**Restaurant delivery robot: product brief**

**Who it is for**
- A rental firm that leases robots to restaurants. Units change hands often, get knocked by chairs and are run by untrained staff.
- The robot carries dishes from kitchen to table on four trays, finds its own way and shows advertising.

**Goals**
- Payload: 10 kg on each tray, 40 kg in all, loaded from either side.
- Each tray takes 280 mm plates and dishes 120 mm high.
- Speed 0.7 m/s; stops from it within 0.3 m on a level floor.
- Runs 10 hours on a charge, at a mean draw of 42 W.
- Docks by itself, and recharges within 9 hours.
- Portrait advertising picture of at least 350 mm diagonal, and a touchscreen for standing staff.

**Limits**
- At most 600 mm across; turns round on the spot in a 700 mm aisle.
- At most 1,450 mm high, so that staff see over it.
- At most 50 kg empty, for two people to lift.

**Where it works**
- Indoors on tile, wood and short carpet, at times wet.
- Starts on 5 degree ramps and crosses 10 mm sills, fully loaded.
- Does not fall at 10 degrees of tilt, fully loaded.
- Spilled soup must not reach the electrics.

**Must fit**
- The rental firm's 36 V battery chargers (42 V full, 3 A).
- An emergency stop to IEC 60947-5-5, within reach of a standing person.

**Service**
- One technician changes the battery or a drive wheel on site with hand tools.

**Business**
- 2,000 a year. A mid-priced product: cost matters, but so does a long rental life.
- The maker has an assembly hall, a machine shop and printers. Its suppliers cover sheet metal, tube, castings, forgings, extrusions, plastics, rubber, coating and electronics.

The designer's answer:

**What the brief asks of the structure**

I plan for 38 kg empty, so 78 kg loaded, or 765 N. Starting up 5 degrees at 0.1 m/s² takes 67 N for the slope, 8 N to accelerate and about 15 N of rolling drag: 90 N. A push at the touchscreen, 1,166 mm up, tips the loaded robot at no more than 765 × 189 / 1,166 = 124 N, so the upper frame must bear 150 N, which is still to be worked out.

**1. Turning in the aisle: a round base and two driven wheels**

The base is a drum 510 mm across its bead. Two wheels on its middle line steer by their difference in speed, so it turns on the spot. Steered wheels would need aisle length to turn round.

**2. Keeping the tyres on the floor: castors carry, springs press**

Five castors carry the body, their outermost contacts 173 mm ahead and 189 mm behind the wheels. At the foot of a 5 degree ramp, wheels fixed to the frame would hang 173 × tan 5° × 189 / 362 = 7.9 mm in the air. So each wheel slides on two upright 12 mm rods, with 12 mm of travel each way.

Two springs press each tyre down. With the unit's own weight it bears about 120 N, and still 97 N at the ramp's foot. The alternative is to hang the body on these springs, so that grip grows with load. But 392 N of dishes on four springs of 1.47 N/mm would sink it 67 mm. The price is grip that stays fixed: the ramp start needs 90 / 240 = 0.38 friction. At 0.5 m/s² it would need (67 + 39 + 15) / 240 = 0.50, which a wet floor may not give.

**3. Drive: hub motors without gears**

The ramp start needs 90 × 0.07 / 2 = 3.2 N m a wheel. A direct-drive hub motor gives 5 rated and 10 peak. A geared motor would have to lie inboard, where cradle and wheel carrier leave only 56 mm.

The tyre's middle lies between the two bearings, a 6003 and a 6001. If one wheel bore half the loaded robot, the hollow 42CrMo4 axle would see 383 N × 35 mm / 344 mm³ = 39 MPa at its clamped flats.

**4. Trays: held at both ends**

Trays on a single column would be open on three sides, but 98 N at the tray's middle, 189 mm away, puts 19 N m on the column for each tray. I span them between a front column and a rear spine; the left and right sides stay open for loading.

Each ABS tray lies on a 2.28 mm aluminium plate, which carries the load. With 100 N at its tip, 156 mm beyond the bracket, the plate sees 15,600 / 284 = 55 MPa. The least clear height from a tray's mat to the tray above is 134 mm, under the top tray's brackets.

**5. Frame: metal inside, covers outside**

A 4.76 mm steel base plate carries six posts, and these a 4.76 mm aluminium upper deck. Four extruded uprights stand on the deck in folded steel feet. Covers that carried the trays could not come off for repair; here they carry none of the payload.

**6. Soup and electrics**

The power, control and brake boards lie on a middle deck. Above them the upper deck is a roof with one cable window, clear of the open boards. Over that, a moulded pan has its rim inside the column and spine covers and drains over its two sides.

**7. Energy**

Ten hours at 42 W is 420 Wh. A 36 V, 12.8 Ah pack holds 461 Wh and suits the chargers' 42 V and 3 A; the buyer must say whether their plug fits the 5.5 × 2.1 mm socket. It lies between the wheels, low down.

**8. Seeing and stopping**

A lidar looks out through a slot in the drum, with five ultrasonic pairs below it. Three more pairs look back from the rear drum, as people may stand where it docks. In the rear skirt the charging contacts take the middle, and the nearest free places point 35 degrees aside, past a person right behind. The upper depth camera looks 25 degrees down with a 58 degree field, so it sees the floor from about 0.75 m ahead. Stopping takes 0.07 m of delay and 0.18 m of braking. Six cliff sensors guard edges below 0.35 m/s.

The stop button on the head makes the driver brake in 0.5 s. Then relays take the motors off the driver and short their phases. There is no friction brake.

**9. Display**

A flat 16 inch panel sits in a scooped recess of the round column. Its visible picture is 184 × 351 mm.

**Making, at 2,000 a year**
- Covers and trays: injection moulded ABS, mostly 3 mm thick, with draft. Thermoformed covers would need every screw boss glued on; the column front alone has 14.
- Plates and brackets: laser cut and most of them bent; most have tapped holes or pressed-in nuts.
- Uprights: one extruded section for all four, with a solid land for threads.
- Hub drums and covers: die cast aluminium, seats turned.
- Wheel carriers: milled from aluminium bar, with both bushing seats cut in one set-up to stay parallel.
- Bought: castors, rods, ball bushings, bearings, motor windings and magnets, battery, screens, sensors, driver and computers.

**Cables**
- Motor leads leave through the hollow axles and rise in a bow that takes the wheel travel.
- Leads for head, display and tray lights pass the roof's one window. The tray strips have plugs inside the column.

**Assembly and service**
1. Fit posts, castors and cliff sensors to the base plate.
2. Add rods, carriers, springs and top plates, then clamp the motors in from below.
3. Fit battery, front skirt, the wired middle deck, and the upper deck with its uprights.
4. Close the drum and rear skirt; add the band, the pan, the inner covers with the lowest tray brackets, and the sloping shoulder shells.
5. Fit trays from the lowest up, so that nothing stands over a screw.
6. Lower the finished head on, screw it from behind, and close column and spine.

For service, the rear drum and rear skirt come off from outside. The battery then slides out backward after four screws from below. A hub motor drops out after four clamp screws, once its leads are unplugged.

**Check against the brief**
- Width: met, 510 of 600 mm. Turning in a 700 mm aisle: met; the head's lower corners sweep a circle of about 565 mm. Height: met, about 1,275 of 1,450 mm.
- Mass: 38 kg planned, without the brakes and the wider base; to be weighed.
- Payload: met by calculation for the drive, with 3.2 of 5 N m. The plate's mean 55 MPa is under the 240 MPa yield of 6061-T6, but its peak at the bracket corners must be worked out; frame to be load tested.
- Plates: met, with 326 mm of flat floor. Dishes: 134 mm of height, but 1,003 − 859 − 20.3 = 123.7 mm over the rim; the sag of a loaded top tray must be worked out against that.
- Speed: met on a new tyre, where 95.5 rpm at 140 mm diameter is 0.70 m/s; there is no reserve for wear, so the drive's speed limit must be raised.
- Stopping: 0.25 m by calculation; to be tested. The empty robot's rear castors lift at an estimated 1.2 to 1.5 m/s², and the stop uses 1.4. Loaded, the stop needs 78 × 1.4 / 240 = 0.46 friction, so a wet floor may lengthen it. Staying within 0.3 m takes 78 × 0.7² / (2 × 0.23 × 240) = 0.35, still to be shown on wet tile.
- Ramp start: met by calculation on a dry floor. Missed on a wet one, where the tyres may slip. The robot cannot tell wet from dry, so the controller starts at 0.1 m/s² on every floor, and takes 7 s to reach full speed. The tyre's rubber must still be tested for at least 90 / 240 = 0.38 on wet tile.
- Short carpet: not shown; its extra drag on the castors must be measured and added to the 90 N.
- 10 mm sill, loaded: missed. The front castors bear at least 525 × 189 / 362 = 274 N, which needs a push of over 300 N at such an edge; the tyres give 0.7 × 240 = 168 N. About 3.5 mm is the estimated limit, so higher sills want a bevelled strip. Will the buyer have one fitted at every such sill? Castors that climb 10 mm would be 136 mm across, as 274 × √(68² − 58²) / 58 = 168 N, and within 600 mm their swing leaves no room to set them further out.
- Tilt: missed. The estimate is 10 degrees with no reserve, and under 9 with only the upper trays loaded, so staff must load from the lowest up. Untrained staff may not, so the base must grow towards 600 mm and set its castors further out. How far must be worked out, so that with the robot empty a stop does not lift them and a firm press on the touchscreen does not tip it.
- Run time: 11 h by calculation without the brakes, which draw current while they are held open; to be tested with them. Once the pack has lost 9% to ageing it misses 10 h, so a larger one or a change interval must be set.
- Charging: about 7 h expected with the computers on; to be tested.
- Docking: contacts and a beacon receiver sit in the rear skirt; to be tested once a dock is designed.
- Picture: met, 396 mm for 350. Touchscreen and emergency stop: provided at standing height; the button's maker must confirm IEC 60947-5-5.
- Spills: to be tested.
- Service: hand tools are enough, but both jobs have screws underneath, so the robot must be raised or laid down; whether one technician manages is to be tested, with a stand yet to be designed.
- Cost: not costed.
- Rental life and chair knocks: not shown; wear must be worked out and the covers struck in a test.

Other weak spots: an estimated 25 to 35 N on the touchscreen lifts the empty robot's front castors. A base of 600 mm adds only (373 − 240) × 45 / 1,166 = 5 N, so it will still rock; that it does not tip must be tested. Without power, or after an emergency stop, it creeps down a 5 degree ramp at about 0.2 m/s, so holding there is missed. Each drive wheel needs a spring-applied brake of more than 67 × 0.07 / 2 = 2.3 N m, with a hand release. Where it can sit must be worked out, as only 8.5 mm are free between wheel carrier and hub drum. The robot reverses only to dock; how near its rear corners the ultrasonic pairs see a person is to be tested.

The model that follows does not have the brakes and the wider base yet. Please hold its release until they are in, the slower start has passed on wet tile, and the sills are settled with the buyer.

design.py (build123d, millimetres) builds the pieces and their assembly, and ends with product, the parts list, where each made piece names the folder of its shop programs. Part 1 of 4:

FILE: design.py
"""Four-tray restaurant delivery robot: drum base on five castors and two sprung hub motors, display column, head and spine."""

from functools import cache
from itertools import accumulate
from math import cos, hypot, radians, sin, sqrt, tan

from build123d import *


# Mouldings
R = 254  # drum, shoulder, column and spine all lie on this cylinder
WALL, DRAFT, SEAM = 3, 1, 0.4
COVE, ROOT_R = WALL / 2, WALL / 4  # inside corners between walls, and at the root of a screw's well
SHUT_OFF = 3  # the least lean of an edge along which a mould shuts
BASE_SEAM = 0.9  # between the base's front and rear halves, so that their ears seat first
LAP, LAP_SKIN, LAP_PLAY = 6, 1.5, 0.15  # the base's front and rear halves lock into each other by tongues under the skin
SKIRT_LAPS, DRUM_LAPS, SHOULDER_LAPS, SLOPE_LAPS = (92, 111, 130), (150, 200, 250, 300, 350), (378, 388, 398), (206, 224, 242)  # where the tongues change sides
BOSS_D, PILOT_D, CUP_BORE, CUP_FLOOR, CUP_HOLE = 7, 2.8, 8, 2.5, 3.9  # for 3.5 tapping screws
WELL_D, WELL_HOLE = 9, 4.8  # for M4, ISO 273 coarse
CLEAR = {2.5: 2.9, 3: 3.4, 4: 4.5, 5: 5.5, 6: 6.6}  # ISO 273 medium
EDGE_BREAK = 0.35  # on cut edges that a hand meets
CLINCH = {4: (5.4, 7.9), 5: (6.4, 8.7)}  # hole and body of self-clinching nuts

# Skirt and light ring
SKIRT_Z, SKIRT_FOOT_R, SKIRT_KNEE, BEAD_Z, BEAD_R, SKIRT_TOP = 55, 231, (249, 70), 88, 255, 132
SONAR_Z, SONAR_PITCH, SONAR_D, SONAR_ANGLES = 106, 27, 18, (-48, -24, 0, 24, 48)
SONAR_POCKET, SONAR_SEAT_R, SONAR_SCREW_DROP = (60, 30, 0.8), 249.8, 6
REAR_SONAR_Z, REAR_SONAR_ANGLES = 180, (-24, 0, 24)  # in the rear drum, above the charging contacts
SKIRT_FRONT_EARS = [(s * x, y, 100) for x, y in ((149, 192), (216, 108)) for s in (-1, 1)]  # across, out and up, where the shell meets an ear of the chassis
SKIRT_REAR_EARS = [(s * x, y, 100) for x, y in ((92, 223), (175, 164)) for s in (-1, 1)]
ARCH_X, ARCH_Y = 230, 77  # the skirt's foot clears the tyres
DOCK_Y, DOCK_Z, DOCK_SIZE = 247, 108, (104, 32)  # the recess for the charging contacts
CONTACT, CONTACT_ZS, STUD_PITCH, BEACON_X = (64, 11, 1.52), (100, 116), 44, 42
THIN_NUT_H, LUG_T, LUG_LEN, LUG_BARREL = 1.5, 0.6, 12, 3.4
RING_TOP, RING_SEAT_R, RING_GAP = 146, 246.5, 0.6
RING_LEAD_Z, RING_LEAD_WAY = 139, (11, 7)  # passes the lead with its plug

# Drum, lidar slot and band
DRUM_TOP, SLOT_LOW, SLOT_HIGH, SLOT_DRAFT, SLOT_COVE, SLOT_EDGE = 360, 242, 293, 2, 8, 3
SLOT_WALL_Y, SLOT_WALL_R = -160, 360
DRUM_LOW_EAR, DRUM_HIGH_EAR = 194, 338
DRUM_FRONT_EARS = [(x, 116, z) for z in (DRUM_LOW_EAR, DRUM_HIGH_EAR) for x in (-212, 212)]  # a driver reaches them from behind, between the rear ears
DRUM_REAR_EARS = [(s * x, y, z) for x, y, z in ((180, 158, DRUM_LOW_EAR), (234, 62, DRUM_LOW_EAR), (234, 62, DRUM_HIGH_EAR)) for s in (-1, 1)]
LIDAR_Y, LIDAR_BODY_D, LIDAR_FOOT_D, LIDAR_HEAD_D, LIDAR_FOOT_Z, LIDAR_TOP, LIDAR_HOLES = -202, 60, 99, 81, 246, 283, 34
LOW_BEZEL, LOW_DENT, LOW_RIM, LOW_RIM_H = (135, 38), 2.5, 3.5, 0.5
PANEL_Z, PANEL_Y, PANEL_SIZE, SWITCH_X, SOCKET_X = 270, 246, (84, 40), -16, 20
VENT, VENT_X, VENT_ZS = (56, 4), 100, (240, 252, 264, 276, 288)
BAND_TOP, BAND_R, BAND_LIP = 375, 252.5, 6
SHOULDER_FOOT = BAND_TOP + 0.5  # the shoulder hangs on the column and the spine, just clear of the band

# Shoulder, column and spine
SHOULDER_EDGE, SHOULDER_SLOPE, FLARE_R, EDGE_R, WING_R, SHOULDER_SEAM = 409, 33.4, 120, 14, 242, 489
EAVES, DRIP, UPSTAND_T, UPSTAND_H, PAN_DRAFT = 208, 2, 1.3, 7, 0.5  # the shoulder's top is a pan that drains over its two sides
RECESS_Z, RECESS = 417, (102, 41, 17, 4)  # width, height, corner, depth
COLUMN_HALF, COLUMN_TOP, COLUMN_CORNER, COLUMN_RIM, COLUMN_BACK = 140, 984, 44, 183, 165
NECK_HALF, NECK_FRONT, NECK_TOP = 100, 226, 988
NECK_LAND = 1.2  # the blunt edge of the head's opening over the neck
DISPLAY_Y, DISPLAY_Z, DISPLAY_BEZEL, DISPLAY_LIT = -213, 761, (207, 374, 10), (184, 351)
SCOOP_LOW, SCOOP_HIGH, SCOOP_HALF, SCOOP_CORNER, SCOOP_EDGE = 518, 968, 160, 62, 4
DISPLAY_PANEL, DISPLAY_EARS = (214, 365), [(x, z) for x in (-113, 113) for z in (-150, 0, 150)]  # 16 inch 16:9 panel, active area 198.7 x 353.5
SPINE_HALF, SPINE_TOP, SPINE_CORNER, SPINE_RIM, SPINE_FACE = 103, 1108, 80, 205, 187
COLUMN_JOINT, SPINE_JOINT, SHOULDER_SCREW_Z = 204, 235, 462  # where cups meet bosses
FRONT_SHOULDER_SCREW, REAR_SHOULDER_SCREW = (122, 204), (112, 214)  # across and out
COLUMN_SCREW_X, COLUMN_SCREW_ZS, SPINE_SCREW_X, SPINE_SCREW_ZS = 122, (520, 648, 837, 940), 28, (520, 648, 837, 981)  # a driver passes under the trays
BAR_ZS, BAR = (542, 716, 910, 1057), (104, 12)
BAR_BOARD, BAR_BOARD_UP, BAR_SCREWS, BAR_STAND = (104, 28), 7, [(-30, 15), (30, 15)], 9

# Head, in its own frame: x across, y up the face, z out of it
HEAD_LEAN, HEAD_AT, HEAD_DEEP, HEAD_RIM_TILT, HEAD_BACK_DEEP = 14, (0, -216.5, 1166), 54, 7, 20
FACE = [(0, 111), (40, 110), (80, 106.5), (118, 101), (141, 92.5), (154, 79), (159, 60), (161.5, 28), (162, -5), (161.5, -39), (157.5, -68), (144, -89), (117, -103),
    (79, -117), (38, -125.5), (0, -128)]
CHIN = [(162, -41), (157, -79), (147, -112), (132, -144), (101, -170), (52, -181), (0, -183)]  # where the face's last points end up at the rim
# Shares of the depth, of the chin, and of the cove between the face and the side walls
CHIN_ROUND = [(0, 0, 1), (0.04, 0.39, 0.12), (0.13, 0.72, 0), (0.31, 0.89, 0), (0.65, 0.965, 0), (1, 1, 0)]
FACE_T, FACE_BORDER, SCREEN_LIT, FACE_CAMERA_Y, FACE_CAMERA_D = 3, 1.5, (240, 133), 89, 15
SCREEN_STEP = (264, 153, 0.6)  # the sunk border round the touchscreen
UP_BEZEL, UP_CAMERA_Z, UP_DENT_MOUTH, BEZEL_T = (70, 28.5), 1013, (257, 1022, 107, 51), 2  # the dent's mouth: ahead, up, width, height
DENT_R = 1  # the inside corners of the upper camera's dent
MIC_X, MIC_Y, MIC_DEEP, MIC, PINHOLE = 60, -154, 11, (6, 2.7), 1.5
SCREEN_PANEL, SCREEN_EARS, SCREEN_STAND = (254, 147), [(x, y) for x in (-100, 100) for y in (-83, 83)], 9.5
CARRIER_BOSSES, CARRIER_DEEP = [(x, y) for x in (-138, 138) for y in (-48, 18)], 22
HEAD_SCREWS, HEAD_JOINT = [(x, y) for s in (-1, 1) for x, y in ((s * 138, 62), (s * 126, -92))], 30
FRONT_SPRUE, FACE_SPRUE = (0, -86), (15, -86)  # each has a pocket in the other piece
HUMP_DEEP, HUMP_ROOT, HUMP_TIP = 125, (-20, 96, 82), (64, 93, 54)  # lower edge, upper edge, half width
ANTENNA, ANTENNA_XS, ANTENNA_Y = (38, 9), (-21, 21), 78
STOP_DEEP, STOP_WALL, STOP_HOLE, STOP_NOTCH = 92, 3.1, 22.3, (3.2, 24.1)  # the stop button stands on top of the hump; hole and notch by IEC 60947-5-1
SPEAKER_X, SPEAKER_Y, SPEAKER_DEEP, SPEAKER_EAR = 116, -26, 64, 25

# Trays
TRAY_ZS, TRAY_R, TRAY_Y, TRAY_HALF, TRAY_CORNER, TRAY_H, TRAY_DRAFT, TRAY_FLOOR = (474, 670, 859, 1003), 246, 11, 169, 24, 18, 3, 2.8
TRAY_PLATE_T, MAT_T, STRIP_T, STRIP_H, STRIP_FROM = 2.28, 1.5, 5, 11, 100
BRACKET_T, BRACKET_W, BRACKET_LEG, BRACKET_H, BRACKET_HOLE_Z = 3.04, 170, 36, 18, 10.5
LIMITER = (6.4, 10, WALL - 0.1)  # bore, outside, length: a bracket squeezes its cover by a tenth, and then bears on these
TRAY_SCREWS = [(x, y) for y in (-151, 151) for x in (-60, 0, 60)]
TRAY_PEGS, PEG_D, PEG_LEN, PEG_SLOT = [(30, -151), (-30, 151)], 3, 5, 5  # they find the plate and the brackets before the screws go in

# Castors: x, y of the swivel, and the trail behind it
CASTOR_H, CASTOR_PLATE_T, TRAIL = 83, 2.5, 17
SIDE_CASTOR = dict(wheel=56, wide=32, crown=9, high=CASTOR_H, holes=(62, 30))
MID_CASTOR = dict(wheel=60, wide=46, crown=20, high=CASTOR_H, holes=(80, 30))
CASTORS, MID_CASTOR_AT = [(s * x, y) for x, y in ((150, -128), (117, 172)) for s in (-1, 1)], (0, -190)
CASTOR_LAND, FORK_WAY_D = 8, 66  # the base plate's edge round the rear castors' screws, and their forks' room in the skirt's foot

# Hub motor, along its own z from the tyre's inner face
TYRE_D, TYRE_W, TYRE_X, TYRE_GROOVES = 140, 40, 180, (10, 16.7, 23.3, 30)
HUB_R, HUB_BORE_R, HUB_FLANGE_R, HUB_FLANGE_Z, HUB_LEN, HUB_END, COVER_T = 54, 50, 61, 32, 37, 3.5, 3
COVER_SCREW_R, COVER_SCREW_ANGLES = 56.5, (45, 135, 225, 315)
INNER_BEARING, INNER_BEARING_Z, OUTER_BEARING, OUTER_BEARING_Z = (17, 22.8, 35, 10), -4, (12, 17.1, 28, 8), 30  # 6003 and 6001
STACK_Z, STACK, STATOR_R, STATOR_SEAT = 9, 22, 44, (20, 16, 28.5)  # seat: diameter, from, to
AXLE_END, AXLE_SHANK_D, AXLE_FLATS, FLATS_TO, AXLE_COLLAR_D, AXLE_BORE, AXLE_BORE_TO = -48, 16.8, 13, -12.5, 22, 8, 14
KEY, KEY_Z, KEY_DEEP, LEAD_HOLE_Z, LEAD_HOLE_DEEP = (6, 10), 22.5, 3.5, 11, 9  # DIN 6885 key
INNER_SEAT, OUTER_SEAT = 34.98, 28.01  # N7 locates the wheel, H7 floats on the wave washer
BEARING_FIT, STATOR_FIT = 0.01, 0.04  # the axle is so much larger, m5 and s6
STATOR_WEB, HALL_ANGLES = 4, (22.5, 82.5, 142.5)  # four slots apart, which is 120 electrical degrees
ENCODER_RING, ENCODER_BOARD, ENCODER_Z = (44.2, 52, 2), (30, 51, 1.2), 7  # bore, outside, thickness
PILLAR_D, PILLAR_R, PILLAR_ANGLES, PILLAR_SEAT, PILLAR_THREAD = 5, 21, (60, 180, 285), 1.5, 7.5  # the encoder's board fits its stator one way only

# Chassis and suspension
PLATE_T, PLATE_R, EAR_W = 4.76, 240, 16  # as thick as an M5 nut is high
GUIDE_X, ROD_Y, ROD_D, ROD_THREAD = 149, 40, 12, 14  # on each side a carrier with its drive wheel slides on two upright rods
BUSHING, BUSHING_SEAT, BUSHING_FLOOR, ROD_WAY = (21, 57), 21.03, 3, 14  # LM12LUU ball bushings to JIS B 1515, bonded in their seats
CARRIER_W, CARRIER_LEN, CARRIER_LEG, WING_ZS, CARRIER_NOTCH = 32, 108, 42, (103, 151), (46, 32)
SPRING_WIRE, SPRING_D, SPRING_COILS, SPRING_FREE = 2, 26, 8, 90  # 1.47 N/mm and 49 N each; with its own weight each wheel bears 120 N
BUFFER_D, DROOP_BUFFER, BUMP_BUFFER = 20, 3, 33  # they leave 12 of travel each way
TOP_PLATE_W, TOP_PLATE_SCREW_Y, ROD_SCREW_WAY = 28, 16, 13
CLAMP, CLAMP_T, CLAMP_HOLES, CLAMP_GAP, CARRIER_WAY = (34, 45), 7.94, (19, 30), 1.5, (104, 56)
POST_THREAD, POST_DRILL, CARRIER_THREAD, CARRIER_DRILL = 13, 17, 13, 16
LIDAR_DECK_T, DECK_T, DECK_R, POST_D, POST_LEN, SHORT_POST_D, SHORT_POST_LEN = 3.04, 4.76, 236, 20, 226, 14, 125
POSTS = [(s * x, y) for x, y in ((100, -126), (186, 100), (96, 200)) for s in (-1, 1)]  # the battery slides out between the last two
LOW_POSTS, TOP_POSTS = [(s * x, y) for x, y in ((64, -160), (110, 45)) for s in (-1, 1)], [(x, y) for x in (-150, 150) for y in (-90, 110)]
BASE_WINDOW = (120, 84, 16)  # it saves weight, and the battery closes it
BATTERY, CRADLE_T, CRADLE_W, CRADLE_HOLES, PAD_T = (150, 110, 76), 1.52, 120, (90, 144), 2
UPRIGHT, UPRIGHT_WALL, UPRIGHT_LAND, UPRIGHT_HOLE_X, COLUMN_UPRIGHT_TOP, SPINE_UPRIGHT_TOP = (40, 20), 1.8, 14.5, 73, 1076, 1030
FOOT_T, FOOT_LEN, FOOT_H, FOOT_BACK_ZS, FOOT_CHEEK_ZS = 2.28, 90, 100, (22, 88), (36, 74)
FOOT_HOLES = [(x, y) for x in (-62, 62) for y in (24, 76)]
HEAD_CARRIER_T, HEAD_CARRIER_BEND, HEAD_CARRIER_ZS, HEAD_CARRIER_STEP, TONGUE_TOP = 3.04, 3.2, (1038, 1062), 1076, 1027
DECK_WAY, DECK_WAYS, FOOT_WAY, FOOT_WAY_Z = (44, 56, 12), [(-108, -4), (108, -4)], (80, 56, 16), 55  # windows for cables: width, height, corner
UPPER_WAY, UPPER_WAY_AT = (104, 36, 14), (0, -50)  # the only opening in the roof over the electrics, clear of the boards
HARNESS_DEEP, CLIP_ZS = 11, (540, 960)

# Electrics
CAMERA, LENS_D, LENS_X, LENS_LEN, LENS_Z, CAMERA_HOLE_X = (84, 34, 20), 19, 14.5, 14, 9.5, 30
UP_CAMERA_TILT, CAMERA_HOLE_Y, SHELF_LEN, CAMERA_LEAD_Z, CAMERA_LEAD_WAY = 25, 12, 22, 1052, 18  # the upper camera looks down, and sees the floor from 0.75 m ahead
CLIFFS = [(s * x, y, s * turn) for x, y, turn in ((68, -201, 0), (194, -92, 45), (68, 201, 180)) for s in (-1, 1)]  # front, side and rear: x, y, heading
CLIFF, CLIFF_EAR, CLIFF_EAR_T, CLIFF_TILT = (18, 14, 27), 13, 2.5, 45  # they look out under the skirt, at the floor outside every wheel
DRIVER_AT, DRIVER, DRIVER_HOLES = (0, -88), (150, 97, 31), (141, 60)  # 40 are free in front of each socket that is used
COMPUTER_AT, COMPUTER, COMPUTER_HOLES = (-100, 112), (130, 105, 38), (121, 70)
STANDOFF_H, BOARD_T = 8, 1.6
POWER_AT, POWER_BOARD, POWER_HOLES = (100, 112), (130, 110), (120, 100)
CONTROL_AT, CONTROL_BOARD, CONTROL_HOLES = (0, 70), (130, 64), (120, 54)  # it lies lengthwise
BRAKE_ATS, BRAKE_BOARD, BRAKE_HOLES = [(158, -66), (-158, -66)], (66, 62), (56, 52)
HEAD_BOARD_AT, HEAD_BOARD, HEAD_BOARD_HOLES = (0, 12), (120, 80), [(-55, 35), (55, 35), (-45, -35), (55, -35)]  # it fits one way only
POWER_PLUGS = {"battery": (42, -44), "driver": (-42, -44), "switch": (48, 50), "dock": (36.25, 49), "socket": (22.75, 48.8), "stop": (7.25, 48), "display": (-20, 48),
    "head": (-33, 48), "computer": (-46, 48), "control": (-58, 0), "left brake": (-58, -22), "right brake": (-58, -35)}
CONTROL_PLUGS = {"power": (36, 25), "bars": (8, 25), "thermistor": (-10.5, 25), "dock": (-21, 25), "ring 1": (-32, 25), "ring 2": (-42, 25), "computer": (-51, -25),
    "sonar": (-39.5, -25), "rear sonar": (-58, 0), "driver": (-3.5, -25), **{f"cliff {k}": (x, -25) for k, x in enumerate((44, 32, 20, 8, -15, -26.5), 1)},
    **{f"strip {k + 1}": (58, 13.5 - 9 * k) for k in range(4)}}
BRAKE_PLUGS = {"motor": (0, 23), "driver": (0, -23), "coils": (-26, -13)}
PLUG_H, BAR_PLUG, STRIP_LEAD_X, STRIP_LEAD_UP, COUPLER, COUPLER_UP = 11, (0, 7), 92, 4, (8, 18, 7), 30

# Levels that follow from the sizes
AXLE_Z = TYRE_D / 2
PLATE_TOP = CASTOR_H + PLATE_T
CLAMP_Z = AXLE_Z - AXLE_FLATS / 2 - CLAMP_T
CARRIER_FOOT = AXLE_Z - AXLE_FLATS / 2 + CLAMP_GAP
BUSHING_Z = WING_ZS[0] + BUSHING_FLOOR
ROD_LEN = SHORT_POST_LEN - PLATE_T
ROD_TOP = PLATE_TOP + ROD_LEN
SPRING_LEN = ROD_TOP - WING_ZS[1]
TRAVEL = [round(z, 2) for z in (PLATE_TOP + DROOP_BUFFER - WING_ZS[0], ROD_TOP - BUMP_BUFFER - BUSHING_Z - BUSHING[1])]
LIDAR_DECK_Z = PLATE_TOP + SHORT_POST_LEN
LIDAR_DECK_TOP = LIDAR_DECK_Z + LIDAR_DECK_T
DECK_Z = PLATE_TOP + POST_LEN
DECK_TOP = DECK_Z + DECK_T
SHOULDER_TOP = DECK_TOP + SHORT_POST_LEN
COVER_Z = SHOULDER_TOP + WALL + SEAM
LOW_CAMERA_Z = DECK_TOP + LENS_Z
LOW_CAMERA_Y = -R + LENS_LEN + CAMERA[1] + 1  # its back
UPRIGHT_OUT = UPRIGHT_HOLE_X + UPRIGHT[1] / 2
COLUMN_Y, SPINE_Y = -COLUMN_BACK - WALL, SPINE_FACE + WALL  # the uprights' inner faces
HEAD_CARRIER_Y = COLUMN_Y - UPRIGHT[1] - HEAD_CARRIER_T  # its front face
TILT = radians(UP_CAMERA_TILT)
SHELF_Z = UP_CAMERA_Z + (CAMERA[1] + LENS_LEN) * sin(TILT) - (LENS_Z - HEAD_CARRIER_BEND) * cos(TILT)  # where the head carrier bends into the camera's shelf
UP_CAMERA = Pos(0, HEAD_CARRIER_Y - HEAD_CARRIER_BEND, SHELF_Z) * Rot(UP_CAMERA_TILT, 0, 0) * Pos(0, 0, LENS_Z - HEAD_CARRIER_BEND)
UP_DENT = Plane(UP_CAMERA * Plane.XZ.offset(CAMERA[1] + LENS_LEN - BEZEL_T).location)  # its floor, on which the bezel lies
HEAD = Plane(HEAD_AT, x_dir=(1, 0, 0), z_dir=(0, -cos(radians(HEAD_LEAN)), sin(radians(HEAD_LEAN))))
UP = (Align.CENTER, Align.CENTER, Align.MIN)
DOWN = (Align.CENTER, Align.CENTER, Align.MAX)
FAR = 1400


def span(x=(-FAR, FAR), y=(-FAR, FAR), z=(-FAR, FAR)):
    """A block between limits; an axis that is left out has none."""
    return Solid.make_box(x[1] - x[0], y[1] - y[0], z[1] - z[0], Plane((x[0], y[0], z[0])))


def front(distance, x=0, z=0):
    """An upright plane that faces forward, so far ahead of the robot's axis."""
    return Plane((x, -distance, z), x_dir=(1, 0, 0), z_dir=(0, -1, 0))


def radial(angle, r, z):
    """The same, turned about the robot's axis."""
    return Plane(Rot(0, 0, angle) * front(r, 0, z).location)


def corners(size, at=(0, 0)):
    return [(at[0] + i * size[0] / 2, at[1] + j * size[1] / 2) for i in (-1, 1) for j in (-1, 1)]


def peg(plane, d, length, draft=DRAFT):
    """A drafted pin of diameter d at the plane, growing along its normal."""
    return Solid.make_cone(d / 2, d / 2 + length * tan(radians(draft)), length, plane)


def drum(r):
    return Solid.make_cylinder(r, FAR, Plane((0, 0, 0), x_dir=(0, 1, 0)))


def boss(plane, length, inside):
    """A cored screw boss from its tip on the plane to the wall that it stands on."""
    return (peg(plane, BOSS_D, length, 0.6) - peg(plane, PILOT_D, length, -0.5)) & inside


def cup(plane, length, w, d=CUP_BORE, share=0.7):
    """The well in a cover for a screw head, with its floor on the plane; w as for the shells, of whose wall it has that share."""
    return peg(plane.offset(CUP_FLOOR * (1 - w / WALL)), d + 2 * share * w, length)


def oblong(plane, size, length, taper=0.0, corner=None):
    """A prism with round ends or corners."""
    with BuildPart() as part:
        with BuildSketch(plane):
            RectangleRounded(*size, corner) if corner else SlotOverall(*size)
        extrude(amount=length, taper=taper)
    return part.part


def funnel(near, far):
    """A ruled body between two rounded rectangles, each (plane, width, height, corner)."""
    with BuildPart() as part:
        for plane, width, height, corner in (near, far):
            with BuildSketch(plane):
                RectangleRounded(width, height, corner)
        loft(ruled=True)
    return part.part


def dent(floor, mouth, w):
    """A funnel that is sunk into a shell, with the edge of its floor rounded; w as for the shells."""
    with BuildPart() as part:
        add(funnel(floor, mouth))
        fillet(part.faces().sort_by_distance(floor[0].origin)[0].edges(), COVE + w)
    return part.part


def turned(profile):
    """A body of revolution about z from (r, z) points."""
    with BuildPart() as part:
        with BuildSketch(Plane.YZ):
            Polygon(*profile, align=None)
        revolve(axis=Axis.Z)
    return part.part


def flange(at, outward, width, t, r, height, angle=90, down=False):
    """A bend and its leg. at: the middle of the sheet's edge, on its underside; outward: degrees about z; height: of the leg's flat."""
    plane = Plane(at, x_dir=(cos(radians(outward)), sin(radians(outward)), 0), z_dir=(sin(radians(outward)), -cos(radians(outward)), 0))
    way, a = -1 if down else 1, radians(angle)
    centre = Vector(0, -r if down else t + r)
    on = lambda radius, turn: centre + Vector(sin(turn), -way * cos(turn)) * radius
    leg = Vector(cos(a), way * sin(a)) * height
    with BuildPart() as part:
        with BuildSketch(plane):
            with BuildLine():
                for radius in (r, r + t):
                    ThreePointArc(on(radius, 0), on(radius, a / 2), on(radius, a))
                Line(on(r, 0), on(r + t, 0))
                Polyline(on(r, a), on(r, a) + leg, on(r + t, a) + leg, on(r + t, a))
            make_face()
        extrude(amount=width / 2, both=True)
    return part.part


def bore(plane, d, depth):
    """A hole from the plane against its normal."""
    return Solid.make_cylinder(d / 2, depth, plane.offset(-depth))


# ---------------------------------------------------------------- shells
# Each *_body(w) is the skin set in by w: a shell is body(0) less body(WALL). Rear pieces are built facing forward too, and turned round in the assembly.


def at_ears(ears):
    return [front(y, x, z) for x, y, z in ears]


def wells(ears, w, share=0.7):
    return [cup(p, 60, w, WELL_D, share) for p in at_ears(ears)]


def well_holes(ears):
    return [bore(p.offset(4), WELL_HOLE, 5) for p in at_ears(ears)]


def laps(stations, rear, tongues):
    """Tongues, or the rebates that take the other half's, on both sides of a half. stations: (x, z) up its skin at the seam."""
    found = []
    for s in (-1, 1):
        points = [Vector(s * x, -BASE_SEAM / 2, z) for x, z in stations]
        for a, b in list(zip(points, points[1:]))[rear == tongues::2]:
            along = (b - a).normalized()
            inward, (low, high) = Vector(-along.Z, 0, along.X) * s, (LAP_SKIN + LAP_PLAY, WALL - 0.05) if tongues else (LAP_SKIN, 2 * WALL)
            with BuildPart() as part:
                with BuildSketch(Plane((a + b) / 2 + inward * (low + high) / 2, x_dir=along, z_dir=(0, 1 if tongues else -1, 0))):
                    Rectangle((b - a).length - (2 if tongues else 1), high - low)
                extrude(amount=LAP + BASE_SEAM, taper=DRAFT)
            found.append(part.part)
    return found


def skirt_laps(rear, tongues):
    return laps([(R, z) for z in SKIRT_LAPS], rear, tongues)


def drum_laps(rear, tongues):
    return laps([(R, z) for z in DRUM_LAPS], rear, tongues)


def shoulder_laps(rear, tongues):
    return laps([(R, z) for z in SHOULDER_LAPS], rear, tongues) + laps([(x, slope(x)) for x in SLOPE_LAPS[::-1]], rear, tongues)


def skirt_ears(rear):
    return SKIRT_REAR_EARS if rear else SKIRT_FRONT_EARS


@cache
def skirt_body(w, rear):
    r = R - w
    with BuildPart() as part:
        with BuildSketch(Plane.YZ):
            with BuildLine():
                foot, knee = (SKIRT_FOOT_R - 0.5 * w, SKIRT_Z + 0.87 * w), (SKIRT_KNEE[0] - 0.87 * w, SKIRT_KNEE[1] + 0.5 * w)
                bead = BEAD_R - w
                ThreePointArc(foot, knee, (bead, BEAD_Z - 2))
                Polyline((bead, BEAD_Z - 2), (bead, BEAD_Z - 0.4 * w), (r, BEAD_Z + 1 - 0.4 * w), (r, SKIRT_TOP + 60), (0, SKIRT_TOP + 60), (0, 0),
                    (foot[0] - 1.73 * foot[1], 0), foot)
            make_face()
        revolve(axis=Axis.Z)
        if rear:
            width, height = (s + w for s in DOCK_SIZE)
            add(funnel((front(DOCK_Y - w, 0, DOCK_Z), width, height, 8), (front(DOCK_Y - w + 12, 0, DOCK_Z), width + 14, height + 6, 11)), mode=Mode.SUBTRACT)
        elif w == WALL:  # flats for the sensors
            add([radial(a, SONAR_SEAT_R, SKIRT_TOP).location * span((-26, 26), (-38, 38), (0, 9)) for a in SONAR_ANGLES], mode=Mode.SUBTRACT)
        add(wells(skirt_ears(rear), w), mode=Mode.SUBTRACT)
    return part.part


def skirt_mouth(rear):
    """Open below, and wider at the tyres and at the rear castors."""
    with BuildPart() as part:
        with BuildSketch():
            Circle(SKIRT_FOOT_R)
            wide = ARCH_X + (ARCH_Y + LAP + 2) * tan(radians(SHUT_OFF))
            Polygon((-ARCH_X, -ARCH_Y), (ARCH_X, -ARCH_Y), (wide, LAP + 2), (-wide, LAP + 2), align=None)
            if rear:
                add(holes([(x, -y) for x, y in CASTORS[2:]], FORK_WAY_D))
        extrude(amount=AXLE_Z)
    return part.part


def skirt_half(rear):
    with BuildPart() as part:
        add(skirt_body(0, rear))
        add([skirt_body(WALL, rear), skirt_mouth(rear)], mode=Mode.SUBTRACT)
        add(span(y=(-FAR, -BASE_SEAM / 2), z=(0, SKIRT_TOP)), mode=Mode.INTERSECT)
        add(well_holes(skirt_ears(rear)) + skirt_laps(rear, False), mode=Mode.SUBTRACT)
        add(skirt_laps(rear, True))
    return part.part


def sonar_pocket(a, z):
    length, height, deep = SONAR_POCKET
    return oblong(front(120, R * sin(radians(a)), z), (length * cos(radians(a)), height), 140, corner=12) - drum(R - deep)


def skirt_front_moulding():
    with BuildPart() as part:
        add(skirt_half(False))
        for a in SONAR_ANGLES:
            add(sonar_pocket(a, SONAR_Z), mode=Mode.SUBTRACT)
    return part.part


def sonar_screw(a, z=SONAR_Z):
    return radial(a, R - SONAR_POCKET[2], z - SONAR_SCREW_DROP)


def sonar_eyes(angles=SONAR_ANGLES, z=SONAR_Z):
    return [Plane(radial(a, R, z).location * Pos(x, 0)) for a in angles for x in (-SONAR_PITCH / 2, SONAR_PITCH / 2)]


def make_skirt_front():
    with BuildPart() as part:
        add(skirt_front_moulding())
        add([bore(p, SONAR_D + 0.5, 7) for p in sonar_eyes()], mode=Mode.SUBTRACT)
        add([bore(sonar_screw(a).offset(0.5), CLEAR[2.5], 5) for a in SONAR_ANGLES], mode=Mode.SUBTRACT)
    return part.part


def make_skirt_rear():
    with BuildPart() as part:
        add(skirt_half(True))
        add([bore(front(DOCK_Y + 1, x, z), CLEAR[3], 6) for x in (-STUD_PITCH / 2, STUD_PITCH / 2) for z in CONTACT_ZS], mode=Mode.SUBTRACT)
        add(bore(front(DOCK_Y + 1, BEACON_X, DOCK_Z), 8.3, 6), mode=Mode.SUBTRACT)  # dock beacon receiver
    return part.part


def lidar_slot(w):
    rise = (R - 100) * tan(radians(SLOT_DRAFT))
    with BuildPart() as part:
        add(turned([(100, SLOT_LOW + rise - w), (2 * R - 100, SLOT_LOW - rise - w), (2 * R - 100, SLOT_HIGH + rise + w), (100, SLOT_HIGH - rise + w)]))
        with Locations((0, SLOT_WALL_Y + SLOT_WALL_R, 0)):
            add(drum(SLOT_WALL_R - w), mode=Mode.SUBTRACT)
        fillet([e for e in part.edges(Select.NEW) if e.geom_type != GeomType.LINE], SLOT_COVE + w)
    return part.part


def camera_dent(w):
    width, height = LOW_BEZEL[0] + 1.3 * w, LOW_BEZEL[1] + 1.3 * w
    with BuildPart() as part:
        add(funnel((front(R - 20, 0, LOW_CAMERA_Z), width + 4, height + 1, height / 2), (front(R + 2, 0, LOW_CAMERA_Z), width + 22, height + 13, height / 2 + 6)))
        add(drum(R - LOW_DENT - w), mode=Mode.SUBTRACT)
        if not w:
            fillet(part.edges(Select.NEW), COVE)
    return part.part


@cache
def drum_body(w, rear):
    with BuildPart() as part:
        with BuildSketch(Plane.YZ) as profile:
            seat, ledge = (RING_SEAT_R - w, RING_TOP - 1.3 + 0.85 * w), (R - w, RING_TOP + 0.85 * w)
            Polygon((0, 60), (seat[0], 60), seat, ledge, (R - w, DRUM_TOP + 60), (0, DRUM_TOP + 60), align=None)
            fillet(profile.vertices().sort_by_distance(seat)[0], COVE + w)
            if w == WALL:
                fillet(profile.vertices().sort_by_distance(ledge)[0], COVE)
        revolve(axis=Axis.Z)
        if rear:
            add(dent((front(PANEL_Y - w, 0, PANEL_Z), PANEL_SIZE[0] + w, PANEL_SIZE[1] + w, 10),
                (front(PANEL_Y - w + 12, 0, PANEL_Z), PANEL_SIZE[0] + 14 + w, PANEL_SIZE[1] + 14 + w, 17), w), mode=Mode.SUBTRACT)
            if w == WALL:
                fillet(part.edges(Select.NEW), COVE)
            add(wells(DRUM_REAR_EARS, w, 0.6), mode=Mode.SUBTRACT)
        else:
            add(lidar_slot(w), mode=Mode.SUBTRACT)
            fillet(part.edges(Select.NEW), max(SLOT_EDGE - w, COVE))
            add(camera_dent(w), mode=Mode.SUBTRACT)
        if w == WALL:
            fillet(part.edges(Select.NEW), ROOT_R if rear else COVE)
    return part.part


def drum_half(rear):
    with BuildPart() as part:
        add(drum_body(0, rear))
        add(drum_body(WALL, rear), mode=Mode.SUBTRACT)
        add(span(y=(-FAR, -BASE_SEAM / 2), z=(SKIRT_TOP + SEAM, DRUM_TOP)), mode=Mode.INTERSECT)
        add([oblong(front(RING_SEAT_R + 1, 0, RING_LEAD_Z), RING_LEAD_WAY, -6), *drum_laps(rear, False)], mode=Mode.SUBTRACT)
        add(drum_laps(rear, True))
    return part.part


def lidar_way():
    """The notch in the slot's floor, through which the shell goes on past the lidar."""
    notch = LIDAR_BODY_D / 2 + 2
    with BuildPart() as part:
        with BuildSketch(Plane.XY.offset(SLOT_LOW - 6)):
            with BuildLine():
                ThreePointArc((-notch, LIDAR_Y), (0, LIDAR_Y - notch), (notch, LIDAR_Y))
                Polyline((notch, LIDAR_Y), (notch + 3, LIDAR_Y + 60), (-notch - 3, LIDAR_Y + 60), (-notch, LIDAR_Y))
            make_face()
        extrude(amount=14)
    return part.part


def make_drum_front():
    foot, head, gate = LIDAR_FOOT_D / 2 + 1, LIDAR_HEAD_D / 2 + 1, (SLOT_WALL_Y - SLOT_COVE - 2, SLOT_WALL_Y + 12)
    with BuildPart() as part:
        add(drum_half(False))
        add([boss(p, 40, drum(R - WALL / 2)) for p in at_ears(DRUM_FRONT_EARS)])
        add(lidar_way(), mode=Mode.SUBTRACT)
        add(span((-foot, foot), gate, (LIDAR_FOOT_Z - 0.4, LIDAR_FOOT_Z + 8)), mode=Mode.SUBTRACT)
        add(span((-head, head), gate, (LIDAR_FOOT_Z, LIDAR_TOP + 1.5)), mode=Mode.SUBTRACT)
        add(oblong(front(R - 12, 0, LOW_CAMERA_Z), (2 * LENS_X + LENS_D + 5, LENS_D + 5), 14), mode=Mode.SUBTRACT)
    return part.part


def make_drum_rear():
    with BuildPart() as part:
        add(drum_half(True))
        add(well_holes(DRUM_REAR_EARS), mode=Mode.SUBTRACT)
        for a in REAR_SONAR_ANGLES:  # a flat inside and a pocket outside, as in the front skirt
            add(oblong(radial(a, SONAR_SEAT_R, REAR_SONAR_Z), (52, 28), 5, -DRAFT, corner=4) & drum(R - WALL / 2))
            add(sonar_pocket(a, REAR_SONAR_Z), mode=Mode.SUBTRACT)
            add([bore(p, SONAR_D + 0.5, 7) for p in sonar_eyes([a], REAR_SONAR_Z)], mode=Mode.SUBTRACT)
            add(bore(sonar_screw(a, REAR_SONAR_Z).offset(0.5), CLEAR[2.5], 5), mode=Mode.SUBTRACT)
        add(front(PANEL_Y, SWITCH_X, PANEL_Z).location * span((-9.6, 9.6), (-6.45, 6.45), (-5, 2)), mode=Mode.SUBTRACT)  # rocker switch cut-out 19.2 x 12.9
        add(bore(front(PANEL_Y + 1, SOCKET_X, PANEL_Z), 8.2, 6), mode=Mode.SUBTRACT)
        add([oblong(front(200, x, z), VENT, 60) for x in (-VENT_X, VENT_X) for z in VENT_ZS], mode=Mode.SUBTRACT)
    return part.part


def make_band():
    """A hoop whose two lips stand inside the drum and the shoulder."""
    high, lip = (BAND_TOP - DRUM_TOP) / 2, R - WALL - 0.3
    upper = [(BAND_R, 0), (BAND_R - 0.2, high), (lip, high), (lip - 0.1, high + BAND_LIP - 1), (lip - 0.7, high + BAND_LIP), (lip - 1.9, high + BAND_LIP), (lip - 2.2, 0)]
    return turned(upper + [(r, -z) for r, z in upper[-2:0:-1]])


def make_lower_camera_bezel():
    with BuildPart() as part:
        add(oblong(front(R - 20), LOW_BEZEL, 24, DRAFT))
        Cylinder(R + 0.3, 100, mode=Mode.INTERSECT)
        Cylinder(R - LOW_DENT, 100, mode=Mode.SUBTRACT)
        add(oblong(front(R - 20), [size - 2 * LOW_RIM for size in LOW_BEZEL], 24, -DRAFT) - Pos(0, 0, -50) * drum(R + 0.3 - LOW_RIM_H), mode=Mode.SUBTRACT)
        add([bore(front(R + 2, x), LENS_D + 1, 8) for x in (-LENS_X, LENS_X)], mode=Mode.SUBTRACT)
    return part.part


def slope(x):
    """The shoulder's height so far from the middle."""
    return SHOULDER_EDGE + (R - x) * tan(radians(SHOULDER_SLOPE))


def tower_outline(half, top, corner):
    """Column or spine seen from the front, flaring into the shoulder."""
    with BuildSketch() as outline:
        right = [(R + 20, BAND_TOP - 60), (R + 20, slope(R + 20)), (half, slope(half)), (half, top)]
        Polygon(*right, *[(-x, z) for x, z in right[::-1]], align=None)
        fillet(outline.vertices().filter_by_position(Axis.Y, slope(half) - 1, slope(half) + 1), FLARE_R)
        fillet(outline.vertices().group_by(Axis.Y)[-1], corner)
    return outline.sketch


@cache
def tower_body(w, rear):
    outline = tower_outline(SPINE_HALF, SPINE_TOP, SPINE_CORNER) if rear else tower_outline(COLUMN_HALF, COLUMN_TOP, COLUMN_CORNER)
    with BuildPart() as part:
        with BuildSketch(front(0)):
            add(offset(outline, -w, kind=Kind.INTERSECTION) if w else outline)
        extrude(amount=R + 10, taper=DRAFT)
        add(drum(R - w), mode=Mode.INTERSECT)
        fillet([e for e in part.edges() if abs(hypot((e @ 0.5).X, (e @ 0.5).Y) - R + w) < 0.01 and (e @ 0.5).Z > SHOULDER_EDGE - 20 and (e @ 0.5).Y < -1], EDGE_R - w)
    return part.part


@cache
def shoulder_body(w, rear):
    width, height, corner, deep = RECESS
    with BuildPart() as part:
        add(tower_body(w, rear))
        if not rear:
            add(funnel((front(R - 14, 0, RECESS_Z), width - 16 + 1.6 * w, height - 12 + 1.6 * w, corner - 6 + 0.8 * w),
                (front(R + 3, 0, RECESS_Z), width + 8 + 1.6 * w, height + 3 + 1.6 * w, corner + 2 + 0.8 * w)) - drum(R - deep - w), mode=Mode.SUBTRACT)
    return part.part


def shoulder_mouth(rear):
    """The room under the lowest tray; its floor has draft, and in front it leaves the flare's rounded edge standing."""
    rim = SPINE_RIM if rear else COLUMN_RIM
    with BuildPart() as part:
        with BuildSketch(Plane.YZ):
            Polygon((-rim, SHOULDER_TOP - 0.2), (0, SHOULDER_TOP - 0.2 - rim * tan(radians(0.6))), (0, FAR), (-rim, FAR), align=None)
        extrude(amount=FAR, both=True)
        add(drum(R + 9 if rear else WING_R), mode=Mode.INTERSECT)
    return part.part


def shoulder_screws(rear):
    x, joint = REAR_SHOULDER_SCREW if rear else FRONT_SHOULDER_SCREW
    return [front(joint, s * x, SHOULDER_SCREW_Z) for s in (-1, 1)]


def shoulder_half(rear):
    with BuildPart() as part:
        add(shoulder_body(0, rear))
        add(shoulder_body(WALL, rear), mode=Mode.SUBTRACT)
        add(span(y=(-FAR, -BASE_SEAM / 2), z=(SHOULDER_FOOT, SHOULDER_SEAM)), mode=Mode.INTERSECT)
        add([shoulder_mouth(rear), *shoulder_laps(rear, False)], mode=Mode.SUBTRACT)
        add([boss(p, 40, drum(R - WALL / 2)) for p in shoulder_screws(rear)] + shoulder_laps(rear, True))
    return part.part


def make_shoulder_front():
    return shoulder_half(False)


def make_shoulder_rear():
    return shoulder_half(True)


def neck(w, start, length, taper):
    with BuildPart() as part:
        with BuildSketch(front(start, 0, COLUMN_TOP)):
            Rectangle(2 * (NECK_HALF - w), 60)
        extrude(amount=length, taper=taper)
        fillet(part.faces().sort_by(Axis.Y)[0 if length > 0 else -1].edges().filter_by(lambda e: abs((e % 0.5).Z) > 0.9), 15 - w)
    return part.part


@cache
def column_body(w):
    width, height, corner = DISPLAY_BEZEL
    floor = (front(-DISPLAY_Y - w, 0, DISPLAY_Z), width + 10 + w, height + 8 + w, corner + 5)
    mouth = (front(R + 2 - w, 0, (SCOOP_LOW + SCOOP_HIGH) / 2), 2 * SCOOP_HALF + w, SCOOP_HIGH - SCOOP_LOW + w, SCOOP_CORNER)
    with BuildPart() as part:
        add(tower_body(w, False))
        add(neck(w, 100, NECK_FRONT - 100 - w, DRAFT / 2))
        fillet([e for e in part.edges(Select.NEW) if (e @ 0.5).Y < -101], COVE + w)
        add(dent(floor, mouth, w), mode=Mode.SUBTRACT)
        fillet(part.edges(Select.NEW), max(SCOOP_EDGE - w, COVE))
    return part.part


def make_column_front():
    with BuildPart() as part:
        add(column_body(0))
        add(column_body(WALL), mode=Mode.SUBTRACT)
        add(span(y=(-FAR, -COLUMN_RIM), z=(SHOULDER_SEAM + SEAM, NECK_TOP - SEAM)), mode=Mode.INTERSECT)
        add(front(-DISPLAY_Y, 0, DISPLAY_Z).location * span((-DISPLAY_LIT[0] / 2 - 2, DISPLAY_LIT[0] / 2 + 2), (-DISPLAY_LIT[1] / 2 - 2, DISPLAY_LIT[1] / 2 + 2),
            (-5, 1)), mode=Mode.SUBTRACT)
        inside = column_body(WALL / 2)
        add([boss(front(COLUMN_JOINT, s * COLUMN_SCREW_X, z), 40, inside) for s in (-1, 1) for z in COLUMN_SCREW_ZS])
        add([boss(front(-DISPLAY_Y - WALL - SCREEN_STAND, x, DISPLAY_Z + z), 20, inside) for x, z in DISPLAY_EARS])
    return part.part


def make_spine_outer():
    with BuildPart() as part:
        add(tower_body(0, True))
        add(tower_body(WALL, True), mode=Mode.SUBTRACT)
        add(span(y=(-FAR, -SPINE_RIM), z=(SHOULDER_SEAM + SEAM, FAR)), mode=Mode.INTERSECT)
        add([boss(front(SPINE_JOINT, s * SPINE_SCREW_X, z), 40, drum(R - WALL / 2)) for s in (-1, 1) for z in SPINE_SCREW_ZS])
    return part.part


def cover_screws(rear):
    x, zs = (SPINE_SCREW_X, SPINE_SCREW_ZS) if rear else (COLUMN_SCREW_X, COLUMN_SCREW_ZS)
    return [p.reverse() for p in shoulder_screws(rear) + [front(SPINE_JOINT if rear else COLUMN_JOINT, s * x, z) for z in zs for s in (-1, 1)]]


def cover_reach(rear):
    """Half the width of a cover's foot."""
    return sqrt((R - 3.5) ** 2 - SPINE_RIM**2 if rear else (WING_R - 0.5) ** 2 - COLUMN_RIM**2)

@cache
def cover_body(w, rear):
    """The black cover that faces the trays."""
    rim, face = (SPINE_RIM, SPINE_FACE) if rear else (COLUMN_RIM, COLUMN_BACK)
    outline = tower_outline(SPINE_HALF, SPINE_TOP, SPINE_CORNER) if rear else tower_outline(COLUMN_HALF, COLUMN_TOP, COLUMN_CORNER)
    start, lean = rim + 60, tan(radians(DRAFT))
    reach = cover_reach(rear) - w + 60 * lean
    with BuildPart() as part:
        with BuildSketch(front(start)) as sketch:
            add(offset(outline, (60 - rim) * lean - w - 0.2, kind=Kind.INTERSECTION))
            Rectangle(2 * reach, 2 * FAR, mode=Mode.INTERSECT)
            fillet(sketch.vertices().filter_by_position(Axis.Y, SHOULDER_EDGE, SHOULDER_SEAM).filter_by(lambda v: abs(v.X) > reach - 0.1), 16 - w)
        extrude(amount=face + w - start, taper=DRAFT)
        fillet(part.faces().sort_by(Axis.Y)[-1].edges().filter_by(lambda e: (e @ 0.5).Z > BAND_TOP - 30), 6 - w)
        if not rear:
            add(neck(w, start, face + w - start, DRAFT / 2))
        add([cup(p, 50, w) for p in cover_screws(rear)], mode=Mode.SUBTRACT)
    return part.part


def cover_relief(rear):
    """Room inside the cover's foot for the upstand of the shoulder's top, so that what runs down the cover stays outside."""
    rim, face = (SPINE_RIM, SPINE_FACE) if rear else (COLUMN_RIM, COLUMN_BACK)
    half, z = cover_reach(rear) - 1.5 * WALL, (0, COVER_Z + UPSTAND_H)
    deep = UPSTAND_T + 2 * SEAM
    with BuildPart() as part:
        with BuildSketch(Plane.YZ):
            Polygon((deep - rim, 0), (deep - rim, z[1]), (-rim, z[1] + deep * tan(radians(SHUT_OFF))), (-rim, 0), align=None)
        extrude(amount=FAR, both=True)
        add(span((-half, half), (-rim, UPSTAND_T + 0.35 - face - WALL), z))
    return part.part


def limiter_seats(rear):
    return [front((SPINE_FACE if rear else COLUMN_BACK) + WALL, x, z + BRACKET_HOLE_Z).reverse() for z in TRAY_ZS for x in (-UPRIGHT_HOLE_X, UPRIGHT_HOLE_X)]


def column_tongue():
    """It reaches up into the head, behind the top tray's bracket."""
    return span((-BRACKET_W / 2, BRACKET_W / 2), (COLUMN_Y, -COLUMN_BACK), (NECK_TOP - SEAM, TONGUE_TOP))


def cover_shell(rear):
    rim, top = (SPINE_RIM, FAR) if rear else (COLUMN_RIM, NECK_TOP - SEAM)
    with BuildPart() as part:
        add(cover_body(0, rear))
        add(cover_body(WALL, rear), mode=Mode.SUBTRACT)
        add(span(y=(-rim, 0), z=(COVER_Z, top)).fuse(*[cup(p.offset(-1), 50, WALL + 1) for p in cover_screws(rear)]) & span(z=(COVER_Z, top)), mode=Mode.INTERSECT)
        if not rear:
            add(column_tongue())
        add([bore(p.offset(4), CUP_HOLE, 5) for p in cover_screws(rear)] + [cover_relief(rear)], mode=Mode.SUBTRACT)
        add([bore(p.offset(4), LIMITER[1] - 0.06, 5) for p in limiter_seats(rear)], mode=Mode.SUBTRACT)
    return part.part


STRIP_LEADS = [(x, z + STRIP_LEAD_UP) for z in TRAY_ZS[:2] for x in (STRIP_LEAD_X, -STRIP_LEAD_X)]


def make_column_back():
    with BuildPart() as part:
        add(cover_shell(False))
        add([bore(front(COLUMN_BACK + 4, x, z), AXLE_BORE, 5) for x, z in STRIP_LEADS], mode=Mode.SUBTRACT)  # for the bushes of the tray lights' leads
    return part.part


def make_spine_inner():
    with BuildPart() as part:
        add(cover_shell(True))
        for z in BAR_ZS:
            add(oblong(front(SPINE_FACE - 1, 0, z), (BAR[0] + 0.4, BAR[1] + 0.4), 5), mode=Mode.SUBTRACT)
            add([boss(front(SPINE_Y + BAR_STAND, x, z + up).reverse(), BAR_STAND + 1, span()) for x, up in BAR_SCREWS])
    return part.part


def lens_body(w):
    return oblong(Plane.XY, (BAR[0] - 2 * w, BAR[1] - 2 * w), WALL + 1.5 - w, DRAFT)


def make_light_bar_lens():
    with BuildPart() as part:
        add(lens_body(0))
        fillet(part.faces().sort_by(Axis.Z)[-1].edges(), 1.2)
        add(oblong(Plane.XY, (BAR[0] + 6, BAR[1] + 6), -1.5))
        add(oblong(Plane.XY.offset(-1.5), (BAR[0] - 3, BAR[1] - 3), WALL + 1.5, 2), mode=Mode.SUBTRACT)
    return part.part


def inset(points, by):
    """The right half of a closed outline, moved in along its normals."""
    ring = [(-points[1][0], points[1][1]), *points, (-points[-2][0], points[-2][1])]
    normals = [Vector(b[1] - a[1], a[0] - b[0]).normalized() for a, b in zip(ring, ring[2:])]
    return [(x + n.X * d, y + n.Y * d) for (x, y), n, d in zip(points, normals, by if isinstance(by, list) else [by] * len(points))]


def rim_depth(y):
    return HEAD_DEEP - y * tan(radians(HEAD_RIM_TILT))


def behind_rim(by):
    """All that lies behind the joint of the head's two shells, from so far past it."""
    return Pos(0, 0, -HEAD_DEEP - by) * Rot(HEAD_RIM_TILT, 0, 0) * span(z=(-FAR, 0))


def head_section(points, depth):
    """Two mirrored splines on a plane whose depth behind the face goes with y."""
    halves = [[Vector(s * x, y, -depth(y)) for x, y in points] for s in (1, -1)]
    steps = [0, *accumulate(hypot(b[0] - a[0], b[1] - a[1]) for a, b in zip(FACE, FACE[1:]))]
    return Wire([Edge.make_spline(half, [Vector(s, 0, 0), Vector(-s, 0, 0)], parameters=steps, scale=False) for s, half in zip((1, -1), halves)])


def two_lofts(sections, joint):
    """A wall and its rounding, which share one section."""
    return Solid.make_loft(sections[: joint + 1]) + Solid.make_loft(sections[joint:])


def head_outline(chin):
    """The head's outline, with that share of the chin."""
    face = inset(FACE, -FACE_BORDER)
    rim = face[: -len(CHIN)] + [(x + FACE_BORDER * (x > 0), y) for x, y in CHIN]
    return [(a + (c - a) * chin, b + (d - b) * chin) for (a, b), (c, d) in zip(face, rim)]


def from_robot(shape):
    return HEAD.to_local_coords(shape)


@cache
def head_body(w):
    sections, lean = [], tan(radians(1.2))
    for share, chin, cove in CHIN_ROUND:
        points = head_outline(chin)
        side = w + (cove * COVE if w == WALL else 0)
        steep = [(w * (0.3 + 0.7 * chin) if y < -95 else w if y < CHIN[0][1] else side) - share * rim_depth(y) * lean for x, y in points]
        sections.append(head_section(inset(points, steep), lambda y: w + share * (rim_depth(y) - w + 0.5 * w)))
    width, height = UP_BEZEL[0] + 3 + w, UP_BEZEL[1] + 3 + 1.9 * w
    ahead, up, wide, high = UP_DENT_MOUTH
    floor = (Plane(UP_DENT.location * Pos(0, -0.45 * w, -w)), width, height, height / 2 - 1)
    mouth = (front(ahead - w, 0, up + 0.15 * w), wide + w, high + 1.7 * w, high / 2 - 7 + w)
    with BuildPart() as part:
        add(two_lofts(sections, 3))
        add(from_robot(funnel(floor, mouth)), mode=Mode.SUBTRACT)
        if w == WALL:
            fillet(part.edges(Select.NEW), DENT_R)
        elif not w:
            fillet(part.faces().sort_by_distance(from_robot(UP_DENT.origin))[0].edges(), DENT_R)
    return part.part


def head_plane(x, y, deep):
    return Plane((x, y, -deep))


def screen_window(margin):
    return span((-SCREEN_LIT[0] / 2 - margin, SCREEN_LIT[0] / 2 + margin), (-SCREEN_LIT[1] / 2 - margin, SCREEN_LIT[1] / 2 + margin), (-5, 5))


def upper_camera_window():
    return oblong(Plane(HEAD.to_local_coords(UP_DENT.offset(-WALL / 2).origin)).offset(-12), (2 * LENS_X + LENS_D + 5, LENS_D - 0.5), 24)


MIC_SEATS = [head_plane(x, MIC_Y, MIC_DEEP) for x in (-MIC_X, MIC_X)]


def neck_way():
    floor = (HEAD.from_local_coords(head_body(WALL)) & span(z=(NECK_TOP + NECK_LAND, FAR))).faces().sort_by(Axis.Z)[0]
    return from_robot(Solid.extrude(Pos(0, 0, -2 * NECK_LAND) * floor, (0, 0, 4 * NECK_LAND)))


def make_head_front():
    with BuildPart() as part:
        add(head_body(0))
        add(head_body(WALL), mode=Mode.SUBTRACT)
        add(from_robot(span(z=(0, NECK_TOP))), mode=Mode.SUBTRACT)
        add(neck_way(), mode=Mode.SUBTRACT)
        add([screen_window(1), bore(head_plane(0, FACE_CAMERA_Y, -1), FACE_CAMERA_D + 1, 6), bore(head_plane(*FACE_SPRUE, -1), 6, 6), upper_camera_window()],
            mode=Mode.SUBTRACT)
        inside = span(z=(-FAR, -WALL / 2))
        for places, deep in ((SCREEN_EARS, WALL + SCREEN_STAND), (CARRIER_BOSSES, CARRIER_DEEP), (HEAD_SCREWS, HEAD_JOINT)):
            add([boss(head_plane(x, y, deep), deep, inside) for x, y in places])
        add([peg(p.offset(-MIC[1]), MIC[0] + 3, MIC_DEEP) & head_body(WALL / 2) for p in MIC_SEATS])
        add([hole for p in MIC_SEATS for hole in (peg(p.reverse(), MIC[0] + 0.1, MIC[1]), peg(p, PINHOLE, MIC_DEEP, 0.5))], mode=Mode.SUBTRACT)
    return part.part


def sprue_pocket():
    return peg(head_plane(*FRONT_SPRUE, -0.6).reverse(), 6, 0.6, 45)


def make_head_face():
    with BuildPart() as part:
        add(Solid.make_loft([head_section(inset(FACE, by), lambda y: -z) for by, z in ((0, 0), (0.2, 1.2), (0.9, 2.3), (2.6, FACE_T))], ruled=True))
        add([screen_window(0.3), bore(head_plane(0, FACE_CAMERA_Y, -4), FACE_CAMERA_D + 0.5, 5), sprue_pocket()], mode=Mode.SUBTRACT)
        add(oblong(Plane.XY.offset(FACE_T - SCREEN_STEP[2]), SCREEN_STEP[:2], 1, -10, corner=2), mode=Mode.SUBTRACT)
    return part.part


def head_screws():
    return [head_plane(x, y, HEAD_JOINT).reverse() for x, y in HEAD_SCREWS]


@cache
def head_back_body(w):
    points = head_outline(1)
    rim = [0.2 - rim_depth(y) * tan(radians(1.2)) for x, y in points]
    r, knee = 8 - w, HEAD_BACK_DEEP - 8
    rows = [(w, -w / 2), (w + 0.5, knee), (w + 0.5 + 0.3 * r, knee + 0.72 * r), (w + 0.5 + r, knee + r)]
    sections = [head_section(inset(points, [r + by for r in rim]), lambda y: rim_depth(y) + deep) for by, deep in rows]
    section = lambda low, high, half, deep, corner: (head_plane(0, (low + high - w) / 2, deep), 2 * (half - 1.1 * w), high - low - w, corner - w)
    root = section(HUMP_ROOT[0] + 1.3 * w, *HUMP_ROOT[1:], HEAD_DEEP + 4 - w / 4, 24)
    tip = section(HUMP_TIP[0] + 0.35 * w, *HUMP_TIP[1:], HUMP_DEEP - w, 13)
    with BuildPart() as hump:
        add(funnel(root, tip))
        fillet(hump.faces().sort_by(Axis.Z)[0].edges(), 8 - w)
    with BuildPart() as part:
        add(two_lofts(sections, 1))
        add(hump.part)
        fillet(part.edges(Select.NEW), COVE + w)
        add(from_robot(span((-BRACKET_W / 2 - 4 - w, BRACKET_W / 2 + 4 + w), (-COLUMN_BACK - w, 0), (0, TRAY_ZS[-1] + BRACKET_H + 4 + w))), mode=Mode.SUBTRACT)
        if w == WALL:
            fillet(part.edges(Select.NEW), COVE)
    return part.part


def stop_seat():
    """On top of the hump: z points out of it, y toward the face."""
    fall = (HUMP_ROOT[1] - HUMP_TIP[1]) / (HUMP_DEEP - HEAD_DEEP - 4)
    return Plane((0, HUMP_TIP[1] + fall * (HUMP_DEEP - STOP_DEEP), -STOP_DEEP), x_dir=(-1, 0, 0), z_dir=(0, 1, -fall))


def stop_hole():
    """Its draft lets a side core draw out along y."""
    width, across = STOP_NOTCH
    with BuildPart() as part:
        with BuildSketch(stop_seat().offset(-STOP_WALL - 0.1)):
            Circle(STOP_HOLE / 2)
            Rectangle(width, across - STOP_HOLE / 2, align=(Align.CENTER, Align.MIN))
        extrude(amount=STOP_WALL + 1, taper=-3.2)
    return part.part


def tongue_notch():
    return from_robot(span((-BRACKET_W / 2 - SEAM, BRACKET_W / 2 + SEAM), (COLUMN_Y - 10, SEAM - COLUMN_BACK), (0, TONGUE_TOP + WALL)))


def head_back_openings():
    """For the stop button, the column's tongue, the driver that fixes the head, and the speakers."""
    ways = [Plane(HEAD.to_local_coords(Vector(x, 7 - COLUMN_BACK, z))) for x, z in HEAD_CARRIER_SCREWS]
    grilles = [oblong(head_plane(x, SPEAKER_Y + y, 90), (30 - abs(y), 2.5), 22) for x in (-SPEAKER_X, SPEAKER_X) for y in range(-12, 13, 6)]
    return [stop_hole(), tongue_notch(), *(bore(p.offset(6), 12.5, 12) for p in ways), *grilles]


def head_wells():
    return [cup(p, 70, 0) + bore(p.offset(4), CUP_HOLE, 5) for p in head_screws()]


SPEAKER_SCREWS = [head_plane(x, SPEAKER_Y + y, SPEAKER_DEEP - 2).reverse() for x in (-SPEAKER_X, SPEAKER_X) for y in (-SPEAKER_EAR, SPEAKER_EAR)]


def make_head_back():
    to_wall = lambda p: rim_depth(p.origin.Y) + HEAD_BACK_DEEP - WALL / 2 + p.origin.Z
    with BuildPart() as part:
        add(head_back_body(0))
        add(head_back_body(WALL), mode=Mode.SUBTRACT)
        add([cup(p, to_wall(p), WALL) for p in head_screws()] + [boss(p, to_wall(p), span()) for p in SPEAKER_SCREWS])
        add([*head_wells(), *head_back_openings(), from_robot(span(z=(0, NECK_TOP)))], mode=Mode.SUBTRACT)
    return part.part


def tray_outline(by):
    with BuildSketch() as outline:
        Circle(TRAY_R - by)
        Rectangle(FAR, 2 * (TRAY_HALF - by), align=(Align.MIN, Align.CENTER), mode=Mode.INTERSECT)
        fillet(outline.vertices().filter_by(lambda v: abs(v.Y) > 1 and v.X > 1), TRAY_CORNER - by)
        add(outline.sketch, rotation=180)
    return outline.sketch


@cache
def tray_body(w, floor):
    with BuildPart() as part:
        with BuildSketch(Plane.XY.offset(TRAY_H + w)):
            add(tray_outline(w - w * tan(radians(TRAY_DRAFT))))
        extrude(amount=floor - TRAY_H - w, taper=TRAY_DRAFT)
        fillet(part.faces().sort_by(Axis.Z)[0].edges(), 4 - 0.7 * w)
    return part.part


def countersinks():
    return [Pos(x, y, TRAY_FLOOR) * turned([(0, 0), (3.4, 0), (CLEAR[3] / 2, CLEAR[3] / 2 - 3.4), (CLEAR[3] / 2, -TRAY_FLOOR), (0, -TRAY_FLOOR)]) for x, y in TRAY_SCREWS]
